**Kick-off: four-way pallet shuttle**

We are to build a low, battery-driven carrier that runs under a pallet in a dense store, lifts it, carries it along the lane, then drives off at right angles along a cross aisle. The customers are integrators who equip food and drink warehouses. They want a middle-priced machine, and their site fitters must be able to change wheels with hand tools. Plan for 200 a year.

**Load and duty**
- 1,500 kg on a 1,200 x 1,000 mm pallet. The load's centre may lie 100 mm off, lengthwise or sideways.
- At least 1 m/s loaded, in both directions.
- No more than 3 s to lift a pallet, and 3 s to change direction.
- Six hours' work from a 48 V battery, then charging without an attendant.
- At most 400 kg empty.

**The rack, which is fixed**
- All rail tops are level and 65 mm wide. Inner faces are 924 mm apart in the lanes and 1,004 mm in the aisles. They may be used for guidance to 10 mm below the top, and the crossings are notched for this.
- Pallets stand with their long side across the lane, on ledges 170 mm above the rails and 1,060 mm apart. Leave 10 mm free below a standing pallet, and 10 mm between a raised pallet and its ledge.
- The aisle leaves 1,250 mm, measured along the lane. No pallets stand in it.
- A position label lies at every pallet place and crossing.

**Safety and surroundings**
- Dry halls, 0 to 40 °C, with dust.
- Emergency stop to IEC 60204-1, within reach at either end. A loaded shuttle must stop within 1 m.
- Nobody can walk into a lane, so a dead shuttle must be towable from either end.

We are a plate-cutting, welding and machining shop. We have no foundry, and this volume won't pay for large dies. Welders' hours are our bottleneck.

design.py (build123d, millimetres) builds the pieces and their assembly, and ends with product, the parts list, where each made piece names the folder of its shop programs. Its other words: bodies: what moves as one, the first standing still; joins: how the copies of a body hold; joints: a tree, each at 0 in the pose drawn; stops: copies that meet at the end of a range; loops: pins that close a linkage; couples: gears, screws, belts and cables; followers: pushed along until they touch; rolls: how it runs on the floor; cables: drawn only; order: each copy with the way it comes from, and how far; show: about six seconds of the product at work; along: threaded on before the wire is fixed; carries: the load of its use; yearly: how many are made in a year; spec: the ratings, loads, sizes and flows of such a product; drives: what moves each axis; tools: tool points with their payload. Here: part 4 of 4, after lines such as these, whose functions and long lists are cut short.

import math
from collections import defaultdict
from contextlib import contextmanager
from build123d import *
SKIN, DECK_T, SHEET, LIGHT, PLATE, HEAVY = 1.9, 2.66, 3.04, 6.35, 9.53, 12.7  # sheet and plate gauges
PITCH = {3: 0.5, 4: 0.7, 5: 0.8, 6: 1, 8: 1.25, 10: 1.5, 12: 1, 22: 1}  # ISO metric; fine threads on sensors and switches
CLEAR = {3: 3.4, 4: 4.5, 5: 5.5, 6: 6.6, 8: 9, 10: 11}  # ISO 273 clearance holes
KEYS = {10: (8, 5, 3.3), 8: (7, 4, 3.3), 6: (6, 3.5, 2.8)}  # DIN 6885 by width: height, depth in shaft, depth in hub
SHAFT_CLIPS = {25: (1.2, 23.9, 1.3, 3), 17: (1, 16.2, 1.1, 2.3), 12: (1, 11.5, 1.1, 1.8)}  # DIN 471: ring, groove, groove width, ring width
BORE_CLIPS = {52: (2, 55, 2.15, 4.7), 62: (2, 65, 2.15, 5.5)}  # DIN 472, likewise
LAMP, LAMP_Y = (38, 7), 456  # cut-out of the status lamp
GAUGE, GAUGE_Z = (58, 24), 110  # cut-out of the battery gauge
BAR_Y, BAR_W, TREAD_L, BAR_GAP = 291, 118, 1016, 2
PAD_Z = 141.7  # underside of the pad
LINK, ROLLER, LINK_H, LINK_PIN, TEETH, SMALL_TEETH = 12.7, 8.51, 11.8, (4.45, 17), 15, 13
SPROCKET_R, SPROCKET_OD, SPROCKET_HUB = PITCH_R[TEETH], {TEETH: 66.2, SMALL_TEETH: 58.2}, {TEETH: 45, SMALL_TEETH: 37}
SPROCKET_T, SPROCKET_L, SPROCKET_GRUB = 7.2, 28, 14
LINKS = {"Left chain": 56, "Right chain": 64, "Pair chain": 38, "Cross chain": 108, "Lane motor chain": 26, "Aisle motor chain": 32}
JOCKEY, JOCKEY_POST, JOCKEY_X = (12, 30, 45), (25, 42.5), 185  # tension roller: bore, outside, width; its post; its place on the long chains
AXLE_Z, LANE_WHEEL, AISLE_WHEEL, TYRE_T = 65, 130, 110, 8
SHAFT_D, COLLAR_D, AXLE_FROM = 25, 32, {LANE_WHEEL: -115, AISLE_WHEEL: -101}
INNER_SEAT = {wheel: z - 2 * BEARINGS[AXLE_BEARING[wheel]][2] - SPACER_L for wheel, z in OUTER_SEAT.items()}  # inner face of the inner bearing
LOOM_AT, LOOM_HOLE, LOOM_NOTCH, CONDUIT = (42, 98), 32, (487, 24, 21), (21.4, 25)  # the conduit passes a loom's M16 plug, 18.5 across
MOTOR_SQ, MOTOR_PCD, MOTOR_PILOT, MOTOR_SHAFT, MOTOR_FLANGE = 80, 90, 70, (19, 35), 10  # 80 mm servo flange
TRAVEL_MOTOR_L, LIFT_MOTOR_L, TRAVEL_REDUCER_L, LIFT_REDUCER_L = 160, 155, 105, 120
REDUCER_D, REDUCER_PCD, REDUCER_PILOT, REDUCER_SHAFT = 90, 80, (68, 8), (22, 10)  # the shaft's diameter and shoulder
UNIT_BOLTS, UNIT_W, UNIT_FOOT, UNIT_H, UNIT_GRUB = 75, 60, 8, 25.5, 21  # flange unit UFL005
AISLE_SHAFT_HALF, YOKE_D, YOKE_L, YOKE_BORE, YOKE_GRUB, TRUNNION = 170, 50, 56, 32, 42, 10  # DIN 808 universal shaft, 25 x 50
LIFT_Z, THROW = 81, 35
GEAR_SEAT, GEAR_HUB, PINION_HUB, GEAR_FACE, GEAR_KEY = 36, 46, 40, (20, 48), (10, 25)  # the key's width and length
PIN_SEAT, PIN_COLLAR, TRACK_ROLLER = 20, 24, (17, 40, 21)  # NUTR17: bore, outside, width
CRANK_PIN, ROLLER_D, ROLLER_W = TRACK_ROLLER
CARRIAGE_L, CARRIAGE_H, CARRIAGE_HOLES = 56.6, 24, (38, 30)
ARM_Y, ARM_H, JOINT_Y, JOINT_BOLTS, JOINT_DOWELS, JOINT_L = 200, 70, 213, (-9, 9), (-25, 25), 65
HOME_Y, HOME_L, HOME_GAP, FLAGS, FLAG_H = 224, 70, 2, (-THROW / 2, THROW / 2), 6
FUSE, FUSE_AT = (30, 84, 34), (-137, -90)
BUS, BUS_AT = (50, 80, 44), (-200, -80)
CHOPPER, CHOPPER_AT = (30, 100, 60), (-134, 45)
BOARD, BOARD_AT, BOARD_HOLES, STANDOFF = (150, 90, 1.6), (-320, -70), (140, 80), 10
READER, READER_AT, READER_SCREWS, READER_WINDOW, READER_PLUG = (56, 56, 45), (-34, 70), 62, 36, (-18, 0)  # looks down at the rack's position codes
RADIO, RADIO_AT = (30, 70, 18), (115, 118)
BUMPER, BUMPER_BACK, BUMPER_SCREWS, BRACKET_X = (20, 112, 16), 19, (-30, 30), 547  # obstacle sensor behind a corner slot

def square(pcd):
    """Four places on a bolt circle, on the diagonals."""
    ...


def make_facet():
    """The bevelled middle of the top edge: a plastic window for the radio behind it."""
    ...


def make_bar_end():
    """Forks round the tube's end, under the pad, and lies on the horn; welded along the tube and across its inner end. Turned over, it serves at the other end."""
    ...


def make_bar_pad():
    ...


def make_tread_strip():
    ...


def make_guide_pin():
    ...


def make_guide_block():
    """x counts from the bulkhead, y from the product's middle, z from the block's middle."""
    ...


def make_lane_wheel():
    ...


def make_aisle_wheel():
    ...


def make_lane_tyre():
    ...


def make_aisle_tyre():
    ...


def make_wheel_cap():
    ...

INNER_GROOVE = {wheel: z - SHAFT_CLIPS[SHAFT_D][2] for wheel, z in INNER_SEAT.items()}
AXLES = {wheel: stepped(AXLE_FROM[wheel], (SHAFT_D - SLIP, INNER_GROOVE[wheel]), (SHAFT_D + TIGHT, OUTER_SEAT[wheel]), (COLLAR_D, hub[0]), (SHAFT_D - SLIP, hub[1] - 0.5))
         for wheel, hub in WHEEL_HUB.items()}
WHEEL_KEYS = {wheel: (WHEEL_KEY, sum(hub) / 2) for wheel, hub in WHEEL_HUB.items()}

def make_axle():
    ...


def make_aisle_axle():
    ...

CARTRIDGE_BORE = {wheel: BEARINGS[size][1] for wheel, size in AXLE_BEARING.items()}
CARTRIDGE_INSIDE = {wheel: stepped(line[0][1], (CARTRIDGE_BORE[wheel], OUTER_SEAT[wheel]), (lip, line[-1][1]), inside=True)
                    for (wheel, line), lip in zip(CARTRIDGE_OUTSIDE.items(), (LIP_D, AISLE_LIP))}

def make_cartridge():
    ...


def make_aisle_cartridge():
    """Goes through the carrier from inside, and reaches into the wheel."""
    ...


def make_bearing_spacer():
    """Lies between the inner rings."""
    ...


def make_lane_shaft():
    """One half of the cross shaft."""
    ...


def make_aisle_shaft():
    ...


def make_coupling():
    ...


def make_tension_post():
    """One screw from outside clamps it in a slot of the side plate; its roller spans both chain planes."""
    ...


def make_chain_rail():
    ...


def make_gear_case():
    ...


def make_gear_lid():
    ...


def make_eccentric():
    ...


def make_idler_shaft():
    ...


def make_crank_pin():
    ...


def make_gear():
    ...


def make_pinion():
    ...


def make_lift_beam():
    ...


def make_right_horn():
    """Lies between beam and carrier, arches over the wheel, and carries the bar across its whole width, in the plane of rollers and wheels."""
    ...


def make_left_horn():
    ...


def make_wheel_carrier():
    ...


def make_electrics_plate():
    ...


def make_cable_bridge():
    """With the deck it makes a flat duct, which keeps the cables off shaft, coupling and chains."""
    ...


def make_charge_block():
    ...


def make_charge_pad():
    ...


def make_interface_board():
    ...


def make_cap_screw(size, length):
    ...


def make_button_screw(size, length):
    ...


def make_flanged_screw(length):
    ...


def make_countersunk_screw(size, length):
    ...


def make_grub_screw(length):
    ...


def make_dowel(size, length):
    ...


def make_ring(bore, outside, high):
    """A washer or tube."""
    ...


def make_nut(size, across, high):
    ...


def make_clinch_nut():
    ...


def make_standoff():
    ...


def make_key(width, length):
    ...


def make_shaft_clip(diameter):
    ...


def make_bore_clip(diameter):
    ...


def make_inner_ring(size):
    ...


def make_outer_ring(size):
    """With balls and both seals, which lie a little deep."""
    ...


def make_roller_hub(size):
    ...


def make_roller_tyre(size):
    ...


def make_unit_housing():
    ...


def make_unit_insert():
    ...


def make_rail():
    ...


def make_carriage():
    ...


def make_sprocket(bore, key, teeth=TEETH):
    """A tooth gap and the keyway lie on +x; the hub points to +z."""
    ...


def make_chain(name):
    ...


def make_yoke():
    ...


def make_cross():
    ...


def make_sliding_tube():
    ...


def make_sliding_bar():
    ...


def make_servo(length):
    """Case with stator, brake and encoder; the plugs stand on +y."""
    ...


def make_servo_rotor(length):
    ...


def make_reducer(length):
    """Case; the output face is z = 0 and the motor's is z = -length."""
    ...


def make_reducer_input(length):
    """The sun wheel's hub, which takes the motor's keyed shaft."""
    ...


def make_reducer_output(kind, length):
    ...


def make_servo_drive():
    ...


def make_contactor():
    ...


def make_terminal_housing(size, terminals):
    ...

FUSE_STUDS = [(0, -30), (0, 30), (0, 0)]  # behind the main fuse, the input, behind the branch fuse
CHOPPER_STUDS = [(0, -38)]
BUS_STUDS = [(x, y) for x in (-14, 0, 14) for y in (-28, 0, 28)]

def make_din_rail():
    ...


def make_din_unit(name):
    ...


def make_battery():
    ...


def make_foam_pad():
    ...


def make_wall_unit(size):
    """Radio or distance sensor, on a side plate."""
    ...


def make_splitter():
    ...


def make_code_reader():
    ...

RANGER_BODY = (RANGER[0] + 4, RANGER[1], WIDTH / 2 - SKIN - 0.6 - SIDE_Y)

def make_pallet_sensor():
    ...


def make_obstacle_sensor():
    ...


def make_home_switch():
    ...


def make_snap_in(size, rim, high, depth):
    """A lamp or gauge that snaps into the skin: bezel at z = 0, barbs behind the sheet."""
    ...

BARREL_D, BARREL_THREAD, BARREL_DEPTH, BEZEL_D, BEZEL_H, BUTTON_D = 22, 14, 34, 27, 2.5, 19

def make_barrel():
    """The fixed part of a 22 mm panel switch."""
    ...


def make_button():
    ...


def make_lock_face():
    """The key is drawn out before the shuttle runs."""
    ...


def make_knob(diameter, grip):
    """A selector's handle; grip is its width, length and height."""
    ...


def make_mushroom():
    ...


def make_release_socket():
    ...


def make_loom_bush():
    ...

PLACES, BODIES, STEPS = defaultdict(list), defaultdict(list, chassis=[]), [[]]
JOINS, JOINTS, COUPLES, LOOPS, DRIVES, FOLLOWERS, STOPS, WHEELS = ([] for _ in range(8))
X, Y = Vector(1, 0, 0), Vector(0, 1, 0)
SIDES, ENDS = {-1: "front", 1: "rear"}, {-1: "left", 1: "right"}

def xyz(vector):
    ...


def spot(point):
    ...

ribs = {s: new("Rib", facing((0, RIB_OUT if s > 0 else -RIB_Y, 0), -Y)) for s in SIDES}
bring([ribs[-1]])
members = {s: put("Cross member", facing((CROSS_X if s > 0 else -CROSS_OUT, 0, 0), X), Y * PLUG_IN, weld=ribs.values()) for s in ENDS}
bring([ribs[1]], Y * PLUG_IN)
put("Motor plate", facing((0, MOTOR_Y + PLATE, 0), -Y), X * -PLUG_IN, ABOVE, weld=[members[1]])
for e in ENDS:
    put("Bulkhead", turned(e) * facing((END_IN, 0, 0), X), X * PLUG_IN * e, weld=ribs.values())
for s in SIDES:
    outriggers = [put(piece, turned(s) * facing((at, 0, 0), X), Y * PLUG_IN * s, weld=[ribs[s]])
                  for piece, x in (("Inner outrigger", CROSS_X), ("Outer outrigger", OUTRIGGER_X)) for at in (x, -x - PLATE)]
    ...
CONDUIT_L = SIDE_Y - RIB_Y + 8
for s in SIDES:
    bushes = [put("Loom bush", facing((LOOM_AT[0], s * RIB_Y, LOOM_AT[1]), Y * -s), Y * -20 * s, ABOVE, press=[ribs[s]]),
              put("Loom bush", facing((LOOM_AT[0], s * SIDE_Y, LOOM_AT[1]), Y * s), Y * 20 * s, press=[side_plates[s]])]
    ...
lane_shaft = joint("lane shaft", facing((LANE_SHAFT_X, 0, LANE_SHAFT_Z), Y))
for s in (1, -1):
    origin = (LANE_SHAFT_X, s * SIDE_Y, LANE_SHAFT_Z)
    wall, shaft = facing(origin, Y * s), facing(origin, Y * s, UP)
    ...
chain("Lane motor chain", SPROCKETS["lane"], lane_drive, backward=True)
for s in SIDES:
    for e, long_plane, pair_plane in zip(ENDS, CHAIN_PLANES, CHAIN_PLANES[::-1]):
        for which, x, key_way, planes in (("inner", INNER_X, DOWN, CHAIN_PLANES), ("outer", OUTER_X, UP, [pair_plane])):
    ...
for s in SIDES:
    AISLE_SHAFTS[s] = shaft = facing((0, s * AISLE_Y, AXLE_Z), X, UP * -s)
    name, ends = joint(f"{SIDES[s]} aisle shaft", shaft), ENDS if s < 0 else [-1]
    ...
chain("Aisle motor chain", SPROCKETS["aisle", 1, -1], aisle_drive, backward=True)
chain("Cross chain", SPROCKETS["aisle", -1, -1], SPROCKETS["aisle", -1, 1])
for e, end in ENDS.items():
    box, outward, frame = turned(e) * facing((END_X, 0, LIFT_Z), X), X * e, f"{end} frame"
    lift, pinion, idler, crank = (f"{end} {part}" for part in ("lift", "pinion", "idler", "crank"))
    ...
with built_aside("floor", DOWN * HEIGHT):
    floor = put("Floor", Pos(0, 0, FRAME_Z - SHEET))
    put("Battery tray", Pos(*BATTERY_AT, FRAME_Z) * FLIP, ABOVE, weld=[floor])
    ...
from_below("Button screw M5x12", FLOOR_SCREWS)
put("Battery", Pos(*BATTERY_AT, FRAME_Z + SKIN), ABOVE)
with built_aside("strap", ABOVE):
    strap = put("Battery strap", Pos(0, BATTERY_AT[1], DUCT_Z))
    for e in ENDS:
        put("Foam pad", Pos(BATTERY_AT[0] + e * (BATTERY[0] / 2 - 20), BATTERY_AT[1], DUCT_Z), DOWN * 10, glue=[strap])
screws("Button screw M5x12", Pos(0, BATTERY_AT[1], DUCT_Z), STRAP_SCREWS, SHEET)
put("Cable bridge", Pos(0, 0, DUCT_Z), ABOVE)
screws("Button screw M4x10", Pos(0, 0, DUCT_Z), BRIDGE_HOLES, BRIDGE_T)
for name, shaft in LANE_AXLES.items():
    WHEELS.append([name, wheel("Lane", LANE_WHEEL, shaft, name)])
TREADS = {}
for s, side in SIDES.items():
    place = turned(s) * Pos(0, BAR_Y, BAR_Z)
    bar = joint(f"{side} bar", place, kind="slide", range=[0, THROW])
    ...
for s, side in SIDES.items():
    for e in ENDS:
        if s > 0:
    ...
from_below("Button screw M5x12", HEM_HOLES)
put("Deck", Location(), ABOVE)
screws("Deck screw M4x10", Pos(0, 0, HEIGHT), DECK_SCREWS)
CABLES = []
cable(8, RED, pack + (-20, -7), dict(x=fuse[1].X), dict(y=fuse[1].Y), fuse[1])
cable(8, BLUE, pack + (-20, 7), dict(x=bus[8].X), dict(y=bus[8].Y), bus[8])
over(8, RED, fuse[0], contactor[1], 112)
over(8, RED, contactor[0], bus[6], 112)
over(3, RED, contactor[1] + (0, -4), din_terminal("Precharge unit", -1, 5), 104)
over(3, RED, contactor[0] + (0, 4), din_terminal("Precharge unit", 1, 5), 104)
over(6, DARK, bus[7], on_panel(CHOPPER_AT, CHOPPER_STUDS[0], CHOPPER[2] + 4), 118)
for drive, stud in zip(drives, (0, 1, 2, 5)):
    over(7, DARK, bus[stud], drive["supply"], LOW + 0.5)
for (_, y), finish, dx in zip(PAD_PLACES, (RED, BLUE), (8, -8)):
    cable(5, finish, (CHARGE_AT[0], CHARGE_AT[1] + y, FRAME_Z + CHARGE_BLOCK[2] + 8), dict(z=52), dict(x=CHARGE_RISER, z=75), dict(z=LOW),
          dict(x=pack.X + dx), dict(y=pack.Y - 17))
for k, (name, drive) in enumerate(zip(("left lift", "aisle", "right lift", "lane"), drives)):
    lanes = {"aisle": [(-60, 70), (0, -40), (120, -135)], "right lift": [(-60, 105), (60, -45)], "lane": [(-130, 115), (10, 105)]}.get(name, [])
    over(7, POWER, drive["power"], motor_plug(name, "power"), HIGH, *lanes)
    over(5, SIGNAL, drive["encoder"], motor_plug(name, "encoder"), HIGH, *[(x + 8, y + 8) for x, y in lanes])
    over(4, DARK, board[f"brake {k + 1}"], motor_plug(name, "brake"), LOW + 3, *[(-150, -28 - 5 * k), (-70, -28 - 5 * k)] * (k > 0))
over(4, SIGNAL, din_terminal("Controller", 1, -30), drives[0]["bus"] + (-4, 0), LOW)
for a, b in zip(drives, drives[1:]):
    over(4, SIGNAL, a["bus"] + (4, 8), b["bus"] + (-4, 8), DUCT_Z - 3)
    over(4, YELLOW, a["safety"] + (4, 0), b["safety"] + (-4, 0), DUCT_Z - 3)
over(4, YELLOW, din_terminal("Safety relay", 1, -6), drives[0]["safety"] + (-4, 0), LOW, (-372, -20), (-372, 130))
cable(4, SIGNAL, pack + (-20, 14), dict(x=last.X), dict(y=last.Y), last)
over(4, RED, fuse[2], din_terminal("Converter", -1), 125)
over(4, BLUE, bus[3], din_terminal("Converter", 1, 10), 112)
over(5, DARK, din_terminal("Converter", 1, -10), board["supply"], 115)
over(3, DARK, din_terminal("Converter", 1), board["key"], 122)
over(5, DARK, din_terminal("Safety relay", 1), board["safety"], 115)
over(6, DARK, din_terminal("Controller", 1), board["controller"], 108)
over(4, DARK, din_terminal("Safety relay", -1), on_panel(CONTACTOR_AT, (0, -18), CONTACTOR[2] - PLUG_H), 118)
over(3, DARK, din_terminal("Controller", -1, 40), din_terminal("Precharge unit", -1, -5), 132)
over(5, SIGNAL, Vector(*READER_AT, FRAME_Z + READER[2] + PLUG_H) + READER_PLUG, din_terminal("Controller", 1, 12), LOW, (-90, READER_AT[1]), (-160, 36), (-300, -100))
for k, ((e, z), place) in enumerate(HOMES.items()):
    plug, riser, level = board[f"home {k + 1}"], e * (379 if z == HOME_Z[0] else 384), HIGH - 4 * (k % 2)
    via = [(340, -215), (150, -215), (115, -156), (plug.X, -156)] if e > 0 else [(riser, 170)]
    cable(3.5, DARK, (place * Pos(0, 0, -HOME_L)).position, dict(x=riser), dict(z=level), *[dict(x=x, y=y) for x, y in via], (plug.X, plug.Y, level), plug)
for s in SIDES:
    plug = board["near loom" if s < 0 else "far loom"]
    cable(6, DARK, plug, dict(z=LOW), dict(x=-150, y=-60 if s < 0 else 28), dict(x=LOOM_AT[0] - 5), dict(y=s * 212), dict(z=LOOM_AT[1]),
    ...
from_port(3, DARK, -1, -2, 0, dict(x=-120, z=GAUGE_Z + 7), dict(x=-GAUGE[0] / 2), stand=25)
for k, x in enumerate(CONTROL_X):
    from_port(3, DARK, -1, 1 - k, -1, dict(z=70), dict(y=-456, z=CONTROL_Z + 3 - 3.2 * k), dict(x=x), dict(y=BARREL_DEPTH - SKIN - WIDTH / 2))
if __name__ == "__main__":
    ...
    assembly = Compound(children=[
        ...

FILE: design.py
        *[place * piece for piece in [make_bar_pad()] for place in PLACES["Bar pad"]],  # Bar pad
        *[place * piece for piece in [make_bar_end()] for place in PLACES["Bar end"]],  # Bar end
        *[place * piece for piece in [make_lane_wheel()] for place in PLACES["Lane wheel"]],  # Lane wheel
        *[place * piece for piece in [make_aisle_wheel()] for place in PLACES["Aisle wheel"]],  # Aisle wheel
        *[place * piece for piece in [make_wheel_cap()] for place in PLACES["Wheel cap"]],  # Wheel cap
        *[place * piece for piece in [make_lane_tyre()] for place in PLACES["Lane tyre"]],  # Lane tyre
        *[place * piece for piece in [make_aisle_tyre()] for place in PLACES["Aisle tyre"]],  # Aisle tyre
        *[place * piece for piece in [make_cartridge()] for place in PLACES["Cartridge"]],  # Cartridge
        *[place * piece for piece in [make_aisle_cartridge()] for place in PLACES["Aisle cartridge"]],  # Aisle cartridge
        *[place * piece for piece in [make_bearing_spacer()] for place in PLACES["Bearing spacer"]],  # Bearing spacer

        *[place * piece for piece in [make_coupling()] for place in PLACES["Coupling"]],  # Coupling
        *[place * piece for piece in [make_lift_beam()] for place in PLACES["Lift beam"]],  # Lift beam
        *[place * piece for piece in [make_left_horn()] for place in PLACES["Left horn"]],  # Left horn
        *[place * piece for piece in [make_right_horn()] for place in PLACES["Right horn"]],  # Right horn
        *[place * piece for piece in [make_wheel_carrier()] for place in PLACES["Wheel carrier"]],  # Wheel carrier
        *[place * piece for piece in [make_lane_shaft()] for place in PLACES["Lane shaft"]],  # Lane shaft
        *[place * piece for piece in [make_aisle_shaft()] for place in PLACES["Aisle shaft"]],  # Aisle shaft
        *[place * piece for piece in [make_guide_pin()] for place in PLACES["Guide pin"]],  # Guide pin
        *[place * piece for piece in [make_tension_post()] for place in PLACES["Tension post"]],  # Tension post
        *[place * piece for piece in [make_axle()] for place in PLACES["Axle"]],  # Axle
        *[place * piece for piece in [make_aisle_axle()] for place in PLACES["Aisle axle"]],  # Aisle axle
        *[place * piece for piece in [make_eccentric()] for place in PLACES["Eccentric"]],  # Eccentric
        *[place * piece for piece in [make_idler_shaft()] for place in PLACES["Idler shaft"]],  # Idler shaft
        *[place * piece for piece in [make_crank_pin()] for place in PLACES["Crank pin"]],  # Crank pin
        *[place * piece for piece in [make_gear()] for place in PLACES["Gear"]],  # Gear
        *[place * piece for piece in [make_pinion()] for place in PLACES["Pinion"]],  # Pinion
        *[place * piece for piece in [make_gear_case()] for place in PLACES["Gear case"]],  # Gear case
        *[place * piece for piece in [make_gear_lid()] for place in PLACES["Gear lid"]],  # Gear lid
        *[place * piece for piece in [make_electrics_plate()] for place in PLACES["Electrics plate"]],  # Electrics plate
        *[place * piece for piece in [make_chain_rail()] for place in PLACES["Chain rail"]],  # Chain rail
        *[place * piece for piece in [make_charge_block()] for place in PLACES["Charge block"]],  # Charge block
        *[place * piece for piece in [make_cable_bridge()] for place in PLACES["Cable bridge"]],  # Cable bridge
        *[place * piece for piece in [make_facet()] for place in PLACES["Facet"]],  # Facet
        *[place * piece for piece in [make_tread_strip()] for place in PLACES["Tread strip"]],  # Tread strip
        *[place * piece for piece in [make_guide_block()] for place in PLACES["Guide block"]],  # Guide block
        *[place * piece for piece in [make_charge_pad()] for place in PLACES["Charge pad"]],  # Charge pad
        *[place * piece for piece in [make_interface_board()] for place in PLACES["Interface board"]],  # Interface board
        *[place * piece for piece in [make_cap_screw(4, 10)] for place in PLACES["Cap screw M4x10"]],  # Cap screw M4x10
        *[place * piece for piece in [make_cap_screw(4, 25)] for place in PLACES["Cap screw M4x25"]],  # Cap screw M4x25
        *[place * piece for piece in [make_cap_screw(8, 16)] for place in PLACES["Cap screw M8x16"]],  # Cap screw M8x16
        *[place * piece for piece in [make_grub_screw(10)] for place in PLACES["Grub screw M6x10"]],  # Grub screw M6x10
        *[place * piece for piece in [make_cap_screw(6, 16)] for place in PLACES["Cap screw M6x16"]],  # Cap screw M6x16
        *[place * piece for piece in [make_grub_screw(6)] for place in PLACES["Grub screw M6x6"]],  # Grub screw M6x6
        *[place * piece for piece in [make_cap_screw(6, 20)] for place in PLACES["Cap screw M6x20"]],  # Cap screw M6x20
        *[place * piece for piece in [make_cap_screw(6, 25)] for place in PLACES["Cap screw M6x25"]],  # Cap screw M6x25
        *[place * piece for piece in [make_flanged_screw(25)] for place in PLACES["Flanged screw M8x25"]],  # Flanged screw M8x25
        *[place * piece for piece in [make_dowel(8, 20)] for place in PLACES["Dowel 8x20"]],  # Dowel 8x20
        *[place * piece for piece in [make_cap_screw(8, 30)] for place in PLACES["Cap screw M8x30"]],  # Cap screw M8x30
        *[place * piece for piece in [make_cap_screw(4, 20)] for place in PLACES["Cap screw M4x20"]],  # Cap screw M4x20
        *[place * piece for piece in [make_cap_screw(8, 70)] for place in PLACES["Cap screw M8x70"]],  # Cap screw M8x70
        *[place * piece for piece in [make_cap_screw(8, 45)] for place in PLACES["Cap screw M8x45"]],  # Cap screw M8x45
        *[place * piece for piece in [make_dowel(10, JOINT_L)] for place in PLACES["Dowel 10x65"]],  # Dowel 10x65
        *[place * piece for piece in [make_cap_screw(8, JOINT_L)] for place in PLACES["Cap screw M8x65"]],  # Cap screw M8x65
        *[place * piece for piece in [make_countersunk_screw(8, 20)] for place in PLACES["Countersunk screw M8x20"]],  # Countersunk screw M8x20
        *[place * piece for piece in [make_cap_screw(5, 30)] for place in PLACES["Cap screw M5x30"]],  # Cap screw M5x30
        *[place * piece for piece in [make_cap_screw(6, 12)] for place in PLACES["Cap screw M6x12"]],  # Cap screw M6x12
        *[place * piece for piece in [make_button_screw(5, 16)] for place in PLACES["Button screw M5x16"]],  # Button screw M5x16
        *[place * piece for piece in [make_button_screw(4, 6)] for place in PLACES["Button screw M4x6"]],  # Button screw M4x6
        *[place * piece for piece in [make_button_screw(4, 10)] for place in PLACES["Button screw M4x10"]],  # Button screw M4x10
        *[place * piece for piece in [make_cap_screw(3, 6)] for place in PLACES["Cap screw M3x6"]],  # Cap screw M3x6
        *[place * piece for piece in [make_button_screw(5, 12)] for place in PLACES["Button screw M5x12"]],  # Button screw M5x12
        *[place * piece for piece in [make_button_screw(8, 20)] for place in PLACES["Button screw M8x20"]],  # Button screw M8x20
        *[place * piece for piece in [make_countersunk_screw(4, 8)] for place in PLACES["Countersunk screw M4x8"]],  # Countersunk screw M4x8
        *[place * piece for piece in [make_countersunk_screw(4, 10)] for place in PLACES["Deck screw M4x10"]],  # Deck screw M4x10
        *[place * piece for piece in [make_clinch_nut()] for place in PLACES["Clinch nut M5"]],  # Clinch nut M5
        *[place * piece for piece in [make_nut(12, 18, 6)] for place in PLACES["Lock nut M12"]],  # Lock nut M12
        *[place * piece for piece in [make_ring(CLEAR[6], 22, 2)] for place in PLACES["Terminal washer"]],  # Terminal washer
        *[place * piece for piece in [make_standoff()] for place in PLACES["Standoff M3x10"]],  # Standoff M3x10
        *[place * piece for piece in [make_key(8, 20)] for place in PLACES["Key 8x20"]],  # Key 8x20
        *[place * piece for piece in [make_key(8, 25)] for place in PLACES["Key 8x25"]],  # Key 8x25
        *[place * piece for piece in [make_key(*GEAR_KEY)] for place in PLACES["Key 10x25"]],  # Key 10x25
        *[place * piece for piece in [make_key(8, 50)] for place in PLACES["Key 8x50"]],  # Key 8x50
        *[place * piece for piece in [make_key(6, 25)] for place in PLACES["Key 6x25"]],  # Key 6x25
        *[place * piece for piece in [make_key(6, 32)] for place in PLACES["Key 6x32"]],  # Key 6x32
        *[place * piece for piece in [make_key(6, 45)] for place in PLACES["Key 6x45"]],  # Key 6x45
        *[place * piece for piece in [make_shaft_clip(SHAFT_D)] for place in PLACES["Shaft circlip 25"]],  # Shaft circlip 25
        *[place * piece for piece in [make_shaft_clip(CRANK_PIN)] for place in PLACES["Shaft circlip 17"]],  # Shaft circlip 17
        *[place * piece for piece in [make_shaft_clip(JOCKEY[0])] for place in PLACES["Shaft circlip 12"]],  # Shaft circlip 12
        *[place * piece for piece in [make_bore_clip(52)] for place in PLACES["Bore circlip 52"]],  # Bore circlip 52
        *[place * piece for piece in [make_bore_clip(62)] for place in PLACES["Bore circlip 62"]],  # Bore circlip 62
        *[place * piece for piece in [make_inner_ring(6205)] for place in PLACES["Bearing 6205 inner ring"]],  # Bearing 6205 inner ring
        *[place * piece for piece in [make_outer_ring(6205)] for place in PLACES["Bearing 6205 outer ring"]],  # Bearing 6205 outer ring
        *[place * piece for piece in [make_inner_ring(6305)] for place in PLACES["Bearing 6305 inner ring"]],  # Bearing 6305 inner ring
        *[place * piece for piece in [make_outer_ring(6305)] for place in PLACES["Bearing 6305 outer ring"]],  # Bearing 6305 outer ring
        *[place * piece for piece in [make_inner_ring(6206)] for place in PLACES["Bearing 6206 inner ring"]],  # Bearing 6206 inner ring
        *[place * piece for piece in [make_outer_ring(6206)] for place in PLACES["Bearing 6206 outer ring"]],  # Bearing 6206 outer ring
        *[place * piece for piece in [make_inner_ring(6208)] for place in PLACES["Bearing 6208 inner ring"]],  # Bearing 6208 inner ring
        *[place * piece for piece in [make_outer_ring(6208)] for place in PLACES["Bearing 6208 outer ring"]],  # Bearing 6208 outer ring
        *[place * piece for piece in [make_roller_hub(TRACK_ROLLER)] for place in PLACES["Track roller hub"]],  # Track roller hub
        *[place * piece for piece in [make_roller_tyre(TRACK_ROLLER)] for place in PLACES["Track roller"]],  # Track roller
        *[place * piece for piece in [make_roller_hub(JOCKEY)] for place in PLACES["Tension roller hub"]],  # Tension roller hub
        *[place * piece for piece in [make_roller_tyre(JOCKEY)] for place in PLACES["Tension roller"]],  # Tension roller
        *[place * piece for piece in [make_unit_housing()] for place in PLACES["Flange unit"]],  # Flange unit
        *[place * piece for piece in [make_unit_insert()] for place in PLACES["Flange unit insert"]],  # Flange unit insert
        *[place * piece for piece in [make_rail()] for place in PLACES["Rail"]],  # Rail
        *[place * piece for piece in [make_carriage()] for place in PLACES["Carriage"]],  # Carriage
        *[place * piece for piece in [make_sprocket(SHAFT_D, 8)] for place in PLACES["Sprocket"]],  # Sprocket
        *[place * piece for piece in [make_sprocket(REDUCER_SHAFT[0], 6)] for place in PLACES["Motor sprocket"]],  # Motor sprocket
        *[place * piece for piece in [make_sprocket(REDUCER_SHAFT[0], 6, SMALL_TEETH)] for place in PLACES["Small sprocket"]],  # Small sprocket
        *[place * piece for piece in [make_chain("Left chain")] for place in PLACES["Left chain"]],  # Left chain
        *[place * piece for piece in [make_chain("Right chain")] for place in PLACES["Right chain"]],  # Right chain
        *[place * piece for piece in [make_chain("Pair chain")] for place in PLACES["Pair chain"]],  # Pair chain
        *[place * piece for piece in [make_chain("Cross chain")] for place in PLACES["Cross chain"]],  # Cross chain
        *[place * piece for piece in [make_chain("Lane motor chain")] for place in PLACES["Lane motor chain"]],  # Lane motor chain
        *[place * piece for piece in [make_chain("Aisle motor chain")] for place in PLACES["Aisle motor chain"]],  # Aisle motor chain
        *[place * piece for piece in [make_yoke()] for place in PLACES["Yoke"]],  # Yoke
        *[place * piece for piece in [make_cross()] for place in PLACES["Cross"]],  # Cross
        *[place * piece for piece in [make_sliding_tube()] for place in PLACES["Sliding tube"]],  # Sliding tube
        *[place * piece for piece in [make_sliding_bar()] for place in PLACES["Sliding bar"]],  # Sliding bar
        *[place * piece for piece in [make_servo(TRAVEL_MOTOR_L)] for place in PLACES["Travel motor"]],  # Travel motor
        *[place * piece for piece in [make_servo_rotor(TRAVEL_MOTOR_L)] for place in PLACES["Travel motor rotor"]],  # Travel motor rotor
        *[place * piece for piece in [make_servo(LIFT_MOTOR_L)] for place in PLACES["Lift motor"]],  # Lift motor
        *[place * piece for piece in [make_servo_rotor(LIFT_MOTOR_L)] for place in PLACES["Lift motor rotor"]],  # Lift motor rotor
        *[place * piece for piece in [make_reducer(TRAVEL_REDUCER_L)] for place in PLACES["Travel reducer"]],  # Travel reducer
        *[place * piece for piece in [make_reducer_input(TRAVEL_REDUCER_L)] for place in PLACES["Travel reducer input"]],  # Travel reducer input
        *[place * piece for piece in [make_reducer_output("Travel", TRAVEL_REDUCER_L)] for place in PLACES["Travel reducer output"]],  # Travel reducer output
        *[place * piece for piece in [make_reducer(LIFT_REDUCER_L)] for place in PLACES["Lift reducer"]],  # Lift reducer
        *[place * piece for piece in [make_reducer_input(LIFT_REDUCER_L)] for place in PLACES["Lift reducer input"]],  # Lift reducer input
        *[place * piece for piece in [make_reducer_output("Lift", LIFT_REDUCER_L)] for place in PLACES["Lift reducer output"]],  # Lift reducer output
        *[place * piece for piece in [make_battery()] for place in PLACES["Battery"]],  # Battery
        *[place * piece for piece in [make_servo_drive()] for place in PLACES["Servo drive"]],  # Servo drive
        *[place * piece for piece in [make_contactor()] for place in PLACES["Contactor"]],  # Contactor
        *[place * piece for piece in [make_terminal_housing(FUSE, FUSE_STUDS)] for place in PLACES["Fuse holder"]],  # Fuse holder
        *[place * piece for piece in [make_terminal_housing(BUS, BUS_STUDS)] for place in PLACES["Bus block"]],  # Bus block
        *[place * piece for piece in [make_terminal_housing(CHOPPER, CHOPPER_STUDS)] for place in PLACES["Brake chopper"]],  # Brake chopper
        *[place * piece for piece in [make_din_rail()] for place in PLACES["DIN rail"]],  # DIN rail
        *[place * piece for piece in [make_din_unit("Controller")] for place in PLACES["Controller"]],  # Controller
        *[place * piece for piece in [make_din_unit("Safety relay")] for place in PLACES["Safety relay"]],  # Safety relay
        *[place * piece for piece in [make_din_unit("Converter")] for place in PLACES["Converter"]],  # Converter
        *[place * piece for piece in [make_din_unit("Precharge unit")] for place in PLACES["Precharge unit"]],  # Precharge unit
        *[place * piece for piece in [make_splitter()] for place in PLACES["Splitter"]],  # Splitter
        *[place * piece for piece in [make_code_reader()] for place in PLACES["Code reader"]],  # Code reader
        *[place * piece for piece in [make_wall_unit(RADIO)] for place in PLACES["Radio"]],  # Radio
        *[place * piece for piece in [make_wall_unit(RANGER_BODY)] for place in PLACES["Distance sensor"]],  # Distance sensor
        *[place * piece for piece in [make_pallet_sensor()] for place in PLACES["Pallet sensor"]],  # Pallet sensor
        *[place * piece for piece in [make_obstacle_sensor()] for place in PLACES["Obstacle sensor"]],  # Obstacle sensor
        *[place * piece for piece in [make_home_switch()] for place in PLACES["Home switch"]],  # Home switch
        *[place * piece for piece in [make_snap_in(LAMP, 1.5, 0.6, 5)] for place in PLACES["Status lamp"]],  # Status lamp
        *[place * piece for piece in [make_snap_in(GAUGE, 2, 1.5, 18)] for place in PLACES["Battery gauge"]],  # Battery gauge
        *[place * piece for piece in [make_barrel()] for place in PLACES["Reset button"]],  # Reset button
        *[place * piece for piece in [make_button()] for place in PLACES["Reset button head"]],  # Reset button head
        *[place * piece for piece in [make_barrel()] for place in PLACES["Start button"]],  # Start button
        *[place * piece for piece in [make_button()] for place in PLACES["Start button head"]],  # Start button head
        *[place * piece for piece in [make_barrel()] for place in PLACES["Mode selector"]],  # Mode selector
        *[place * piece for piece in [make_knob(22, (6, 24, 10))] for place in PLACES["Mode selector head"]],  # Mode selector head
        *[place * piece for piece in [make_barrel()] for place in PLACES["Key switch"]],  # Key switch
        *[place * piece for piece in [make_lock_face()] for place in PLACES["Key switch head"]],  # Key switch head
        *[place * piece for piece in [make_barrel()] for place in PLACES["Stop button"]],  # Stop button
        *[place * piece for piece in [make_mushroom()] for place in PLACES["Stop button head"]],  # Stop button head
        *[place * piece for piece in [make_release_socket()] for place in PLACES["Release socket"]],  # Release socket
        *[place * piece for piece in [make_nut(BARREL_D, 25, 3)] for place in PLACES["Panel nut"]],  # Panel nut
        *[place * piece for piece in [make_loom_bush()] for place in PLACES["Loom bush"]],  # Loom bush
        *[place * piece for piece in [make_ring(*CONDUIT, CONDUIT_L)] for place in PLACES["Conduit"]],  # Conduit
        *[place * piece for piece in [make_foam_pad()] for place in PLACES["Foam pad"]],  # Foam pad
    ])


# ================================================================ the product
ORANGE, GREY, STEEL, BLACK = "#d94a20 paint", "#33363a paint", "bright steel", "black plastic"
S355, DC01, C45, CRMO, ALLOY = "structural steel S355", "steel DC01", "steel C45", "alloy steel 42CrMo4", "aluminium 6061-T6"
MADE = {
    **dict.fromkeys(["Side plate", "Rib", "Cross member", "Bulkhead", "Inner outrigger", "Outer outrigger", "Motor plate", "Corner post", "Stop plate"], (S355, GREY)),
    **dict.fromkeys(["Floor", "Battery tray", "Battery strap", "Sensor bracket", "Cable gutter", "Nut plate"], ("mild steel S235", GREY)),
    **dict.fromkeys(["Deck", "Front cover", "Rear cover", "Control panel"], (DC01, ORANGE)),
    **dict.fromkeys(["Bar beam", "Bar pad", "Bar end"], (S355, ORANGE)),
    **dict.fromkeys(["Lane wheel", "Aisle wheel", "Wheel cap"], (C45, "zinc steel")),
    **dict.fromkeys(["Lane tyre", "Aisle tyre"], ("TPU", "#4a4540 plastic")),
    **dict.fromkeys(["Cartridge", "Aisle cartridge", "Bearing spacer", "Coupling", "Lift beam", "Left horn", "Right horn", "Wheel carrier"], (C45, "blackened steel")),
    **dict.fromkeys(["Lane shaft", "Aisle shaft", "Guide pin", "Tension post"], (C45, STEEL)),
    **dict.fromkeys(["Axle", "Aisle axle", "Eccentric", "Idler shaft", "Crank pin"], (CRMO, STEEL)),
    **dict.fromkeys(["Gear", "Pinion"], ("case-hardening steel 16MnCr5", STEEL)),
    **dict.fromkeys(["Gear case", "Gear lid", "Electrics plate"], (ALLOY, "aluminium")),
    **dict.fromkeys(["Chain rail", "Charge block", "Cable bridge"], ("acetal (POM)", "white plastic")),
    "Facet": ("ABS", "#d94a20 plastic"), "Tread strip": ("aluminium 5052-H32", "#8f8d8c aluminium"),
    "Guide block": ("phosphor bronze", "bronze"), "Charge pad": ("copper", "copper"), "Interface board": ("FR4", "green plastic"),
}


def thread(size, start, end, male=False):
    return {"male": male, "d": size, "pitch": PITCH[size], "from": xyz(start), "to": xyz(end)}


def tapped(size, points, z0, z1):
    return [thread(size, (x, y, z0), (x, y, z1)) for x, y in points]


def grub_thread(z, bore, hub):
    return [thread(6, (-hub / 2, 0, z), (-bore / 2, 0, z))]


def bought(name, grams, finish=STEEL, material="steel", **more):
    return {"bought": name, "grams": grams, "finish": finish, "material": material, **more}


def unit(name, material="steel", **parts):
    """The parts of one bought unit: piece=(grams, finish[, threads])."""
    return {piece.replace("_", " "): bought(name, grams, finish, material, **({"threads": more[0]} if more else {})) for piece, (grams, finish, *more) in parts.items()}


def reducer_threads(length):
    return tapped(6, square(REDUCER_PCD), 0, -13) + tapped(6, square(MOTOR_PCD), -length, 13 - length)


STANDARDS = {"Cap screw": "ISO4762", "Button screw": "ISO7380", "Countersunk screw": "ISO10642", "Deck screw": "ISO10642", "Grub screw": "ISO4026", "Dowel": "ISO2338"}
BARREL = [thread(BARREL_D, (0, 0, 0), (0, 0, -BARREL_THREAD), True)]
BOUGHT = {
    **{piece: {"bought": f"{STANDARDS[kind]} {size}"} for piece in PLACES for kind, _, size in [piece.rpartition(" ")] if kind in STANDARDS},
    "Deck screw M4x10": {"bought": "ISO10642 M4x10", "finish": ORANGE},
    "Countersunk screw M8x20": {"bought": "ISO10642 M8x20", "finish": "zinc steel"},
    "Flanged screw M8x25": bought("flanged button head screw ISO 7380-2 M8 x 25, 10.9", 13, "blackened steel", threads=[thread(8, (0, 0, 0), (0, 0, -25), True)]),
    "Clinch nut M5": {"bought": "CLINCH M5"},
    "Lock nut M12": {"bought": "ISO4035 M12x1"},
    "Terminal washer": bought("washer DIN 440 M6, brass, with the cable's lug", 6, "brass", "brass"),
    "Standoff M3x10": bought("brass spacer M3 x 10 with stud", 2.2, "brass", "brass",
                             threads=[thread(3, (0, 0, 0), (0, 0, -6), True), thread(3, (0, 0, STANDOFF), (0, 0, STANDOFF - 6))]),
    **{f"Key {w}x{n}": bought(f"parallel key DIN6885 A {w} x {KEYS[w][0]} x {n}, steel C45", round(w * KEYS[w][0] * n * 0.0074, 1), material=C45)
       for w, n in (GEAR_KEY, (8, 20), (8, 25), (8, 50), (6, 25), (6, 32), (6, 45))},
    **{f"{kind} circlip {d}": bought(f"{kind.lower()} circlip {standard} {d} x {thick}, groove {groove} x {width}", round(0.0245 * groove * ring * thick, 1),
                                     "blackened spring steel", "spring steel", flexible=True)
       for kind, standard, sizes in (("Shaft", "DIN 471", SHAFT_CLIPS), ("Bore", "DIN 472", BORE_CLIPS)) for d, (thick, groove, width, ring) in sizes.items()},
    "Bearing 6205 inner ring": {"bought": "BEARING 6205"}, "Bearing 6205 outer ring": {"bought": "BEARING 6205"},
    **unit("ball bearing 6305-2RS, 25 x 62 x 17", Bearing_6305_inner_ring=(70, STEEL), Bearing_6305_outer_ring=(160, STEEL)),
    **unit("ball bearing 6206-2RS, 30 x 62 x 16", Bearing_6206_inner_ring=(60, STEEL), Bearing_6206_outer_ring=(140, STEEL)),
    **unit("ball bearing 6208-2RS, 40 x 80 x 18", Bearing_6208_inner_ring=(120, STEEL), Bearing_6208_outer_ring=(250, STEEL)),
    **unit("track roller bearing NUTR17, 17 x 40 x 21, 22 kN", Track_roller_hub=(45, STEEL), Track_roller=(102, STEEL)),
    **unit("chain tension roller 30 x 45, hardened, on sealed bearings, bore 12", Tension_roller_hub=(45, STEEL), Tension_roller=(150, STEEL)),
    **unit("oval flanged bearing unit UFL005, shaft 25, bolts 75 apart", Flange_unit=(170, "zinc"), Flange_unit_insert=(70, STEEL, grub_thread(UNIT_GRUB, SHAFT_D, 37))),
    **unit("profile rail and carriage 15, flanged, 130 long, 10.9 kN", "bearing steel", Rail=(190, "ground steel"),
           Carriage=(170, "ground steel", tapped(5, [(a * CARRIAGE_HOLES[0] / 2, b * CARRIAGE_HOLES[1] / 2) for a in (-1, 1) for b in (-1, 1)], CARRIAGE_H, CARRIAGE_H - 8.9))),
    **{piece: bought(f"sprocket 08B-1, {teeth} teeth, hardened, bore {bore} with keyway", grams, "blackened steel", threads=grub_thread(SPROCKET_GRUB, bore, SPROCKET_HUB[teeth]))
       for piece, teeth, bore, grams in (("Sprocket", TEETH, SHAFT_D, 290), ("Motor sprocket", TEETH, REDUCER_SHAFT[0], 310), ("Small sprocket", SMALL_TEETH, REDUCER_SHAFT[0], 200))},
    **{piece: bought(f"roller chain 08B-1, simplex, {links} pitches", round(8.9 * links), "grey steel") for piece, links in LINKS.items()},
    **unit("telescopic universal joint shaft DIN 808, bores 25 with keyway, outside 50, 250 N m", Yoke=(470, "blackened steel", grub_thread(-YOKE_GRUB, SHAFT_D, YOKE_D)),
           Cross=(85, STEEL), Sliding_tube=(640, "blackened steel"), Sliding_bar=(470, STEEL)),
    **unit("brushless servo motor 48 V 1000 W, 3.2 N m, 3000 rpm, with 24 V brake and encoder", Travel_motor=(3000, "black paint"), Travel_motor_rotor=(900, STEEL)),
    **unit("brushless servo motor 48 V 750 W, 2.4 N m, 3000 rpm, with 24 V brake and encoder", Lift_motor=(2600, "black paint"), Lift_motor_rotor=(800, STEEL)),
    **unit("planetary reducer, size 90, two stages, 15:1, 110 N m rated", Travel_reducer=(2200, "grey steel", reducer_threads(TRAVEL_REDUCER_L)),
           Travel_reducer_input=(200, STEEL), Travel_reducer_output=(1300, STEEL)),
    **unit("planetary reducer, size 90, three stages, 100:1, 165 N m rated, long shaft", Lift_reducer=(2600, "grey steel", reducer_threads(LIFT_REDUCER_L)),
           Lift_reducer_input=(200, STEEL), Lift_reducer_output=(1600, STEEL)),
    "Battery": bought("lithium iron phosphate battery 48 V 30 Ah, with protection (BMS) and thermistor", 16000, "#1f3f7a paint"),
    "Servo drive": bought("servo drive 48 V, 30 A, 80 A peak, CANopen, safe torque off", 550, "black aluminium", "aluminium"),
    "Contactor": bought("DC contactor 48 V 150 A, 24 V coil, with mirror contact", 430, BLACK, "PA6"),
    "Fuse holder": bought("fuses 60 A and 5 A, 80 V DC, in their covered holder", 120, BLACK, "PA6"),
    "Bus block": bought("covered distribution block, two poles, 160 A", 220, "grey plastic", "PA6"),
    "DIN rail": bought("top-hat rail EN 60715 35 x 7.5, 220 long", 75, "zinc steel"),
    "Controller": bought("compact controller (PLC) 24 V 8 W, CANopen, Ethernet, RS-485, IO-Link", 380, "grey plastic", "PC"),
    "Safety relay": bought("safety relay 24 V 2 W, two channels, with instant and delayed contacts", 220, "yellow plastic", "PC"),
    "Precharge unit": bought("precharge relay 24 V with 22 ohm resistor, for 48 V", 130, "grey plastic", "PC"),
    "Brake chopper": bought("brake chopper 58 V with 1.5 ohm resistor, 2 kW for 2 s, with thermal cut-out", 450, "black aluminium", "aluminium"),
    "Code reader": bought("camera code reader for floor tags, 24 V 4 W, RS-485", 200, "black aluminium", "aluminium", threads=tapped(4, square(READER_SCREWS), 0, 8)),
    "Release socket": bought("panel socket 22 mm, two poles, keyed, 24 V 5 A", 20, BLACK, "PA6", threads=BARREL),
    "Converter": bought("DC-DC converter 48 V to 24 V 120 W, with remote on/off", 510, "aluminium", "aluminium"),
    "Splitter": bought("sensor distribution box 24 V, 15 sockets M8 and one M16", 150, BLACK, "PA6"),
    "Radio": bought("Wi-Fi radio module 24 V 3 W, with built-in aerial", 70, BLACK, "PC"),
    "Distance sensor": bought("laser distance sensor 24 V 2 W", 120, BLACK, "PC"),
    "Pallet sensor": bought("photoelectric sensor 24 V 0.7 W, diffuse", 40, BLACK, "PC"),
    "Obstacle sensor": bought("time-of-flight obstacle sensor 24 V 1.5 W", 70, BLACK, "PC", threads=tapped(4, [(0, y) for y in BUMPER_SCREWS], 0, 10)),
    "Home switch": bought("inductive proximity sensor M12 x 1, 24 V, range 4", 45, "nickel", "brass", threads=[thread(12, (0, 0, 0), (0, 0, 10 - HOME_L), True)]),
    "Status lamp": bought("snap-in LED indicator 24 V 0.5 W, smoked lens", 6, BLACK, "PC"),
    "Battery gauge": bought("snap-in battery gauge with display, 24 V 0.5 W", 35, BLACK, "PC"),
    **unit("stainless push switch 22 mm, 24 V 5 A", Reset_button=(29, "stainless steel", BARREL), Reset_button_head=(5, "stainless steel")),
    **unit("green push switch 22 mm, 24 V 5 A", Start_button=(29, "stainless steel", BARREL), Start_button_head=(3, "#1f9a55 plastic")),
    **unit("selector switch 22 mm, three positions, 5 A", "PA6", Mode_selector=(25, BLACK, BARREL), Mode_selector_head=(6, BLACK)),
    **unit("flush key switch 22 mm, 48 V 5 A", Key_switch=(40, "chrome", BARREL), Key_switch_head=(7, "chrome")),
    **unit("emergency stop switch 22 mm, 40 mm mushroom, 2 NC, 24 V 3 A", "PA6", Stop_button=(30, "yellow plastic", BARREL), Stop_button_head=(14, "red plastic")),
    "Panel nut": bought("panel nut M22 x 1", 5, "nickel", "brass", threads=tapped(BARREL_D, [(0, 0)], 0, 3)),
    "Loom bush": bought("rubber bush for a 32 mm hole and a 25 mm conduit", 7, "black rubber", "rubber"),
    "Conduit": bought("rigid PVC conduit 25, cut to length", 40, "grey plastic", "PVC"),
    "Foam pad": bought("self-adhesive foam pad 30 x 30 x 4.5, EPDM", 0.6, "black foam", "EPDM foam"),
}
PAYLOAD, OWN_MASS = 1500, 330
TOUCH_DOWN = -math.floor(math.degrees(math.asin((AXLE_Z - AISLE_WHEEL / 2) / THROW)))  # from here to -90 the aisle wheels raise the body

product = {
    "name": "Four-way pallet shuttle",
    "yearly": 200,
    "pieces": {**{piece: {"folder": piece.lower().replace(" ", "_"), "material": material, "finish": finish} for piece, (material, finish) in MADE.items()}, **BOUGHT},
    "bodies": dict(BODIES),
    "joins": JOINS,
    "joints": JOINTS,
    "stops": STOPS,
    "loops": LOOPS,
    "couples": COUPLES,
    "followers": FOLLOWERS,
    "drives": DRIVES,
    "tools": [{"on": TREADS[s], "at": spot((0, s * BAR_Y, PAD_Z + LIGHT + SHEET)), "payload_kg": PAYLOAD / 2} for s in SIDES],
    "rolls": {"along": xyz(X), "wheels": WHEELS, "driven_by": WHEELS[0][0]},  # with the frames down it rolls along y, on the aisle wheels
    "carries": [{"on": list(TREADS.values()), "newtons": round(PAYLOAD * 9.81)}],  # each strip lies flat on its bar, which bears this
    "cables": CABLES,
    "order": STEPS[0],
    "show": [
        {"move": {"left lift": 90, "right lift": 90}, "seconds": 1.2},  # takes the pallet up
        {"move": {"lane": 540}, "seconds": 1.8},  # carries it along the lane
        {"move": {"left lift": TOUCH_DOWN, "right lift": TOUCH_DOWN}, "seconds": 1.5},  # sets it down, and the aisle wheels on their rails
        {"move": {"aisle": 720}, "seconds": 1.5},
        {"move": {"left lift": 0, "right lift": 0}, "seconds": 0.4},
    ],
    "spec": {
        "grams": OWN_MASS * 1000, "volts": 48, "run_hours": 6,
        "work": [{"drive": f"{end} lift", "by": "motor", "out": f"{end} frame", "travel": 2 * THROW, "newtons": round((PAYLOAD + OWN_MASS) * 9.81 / 2), "rated": 340000}
                 for end in ENDS.values()],
    },
}
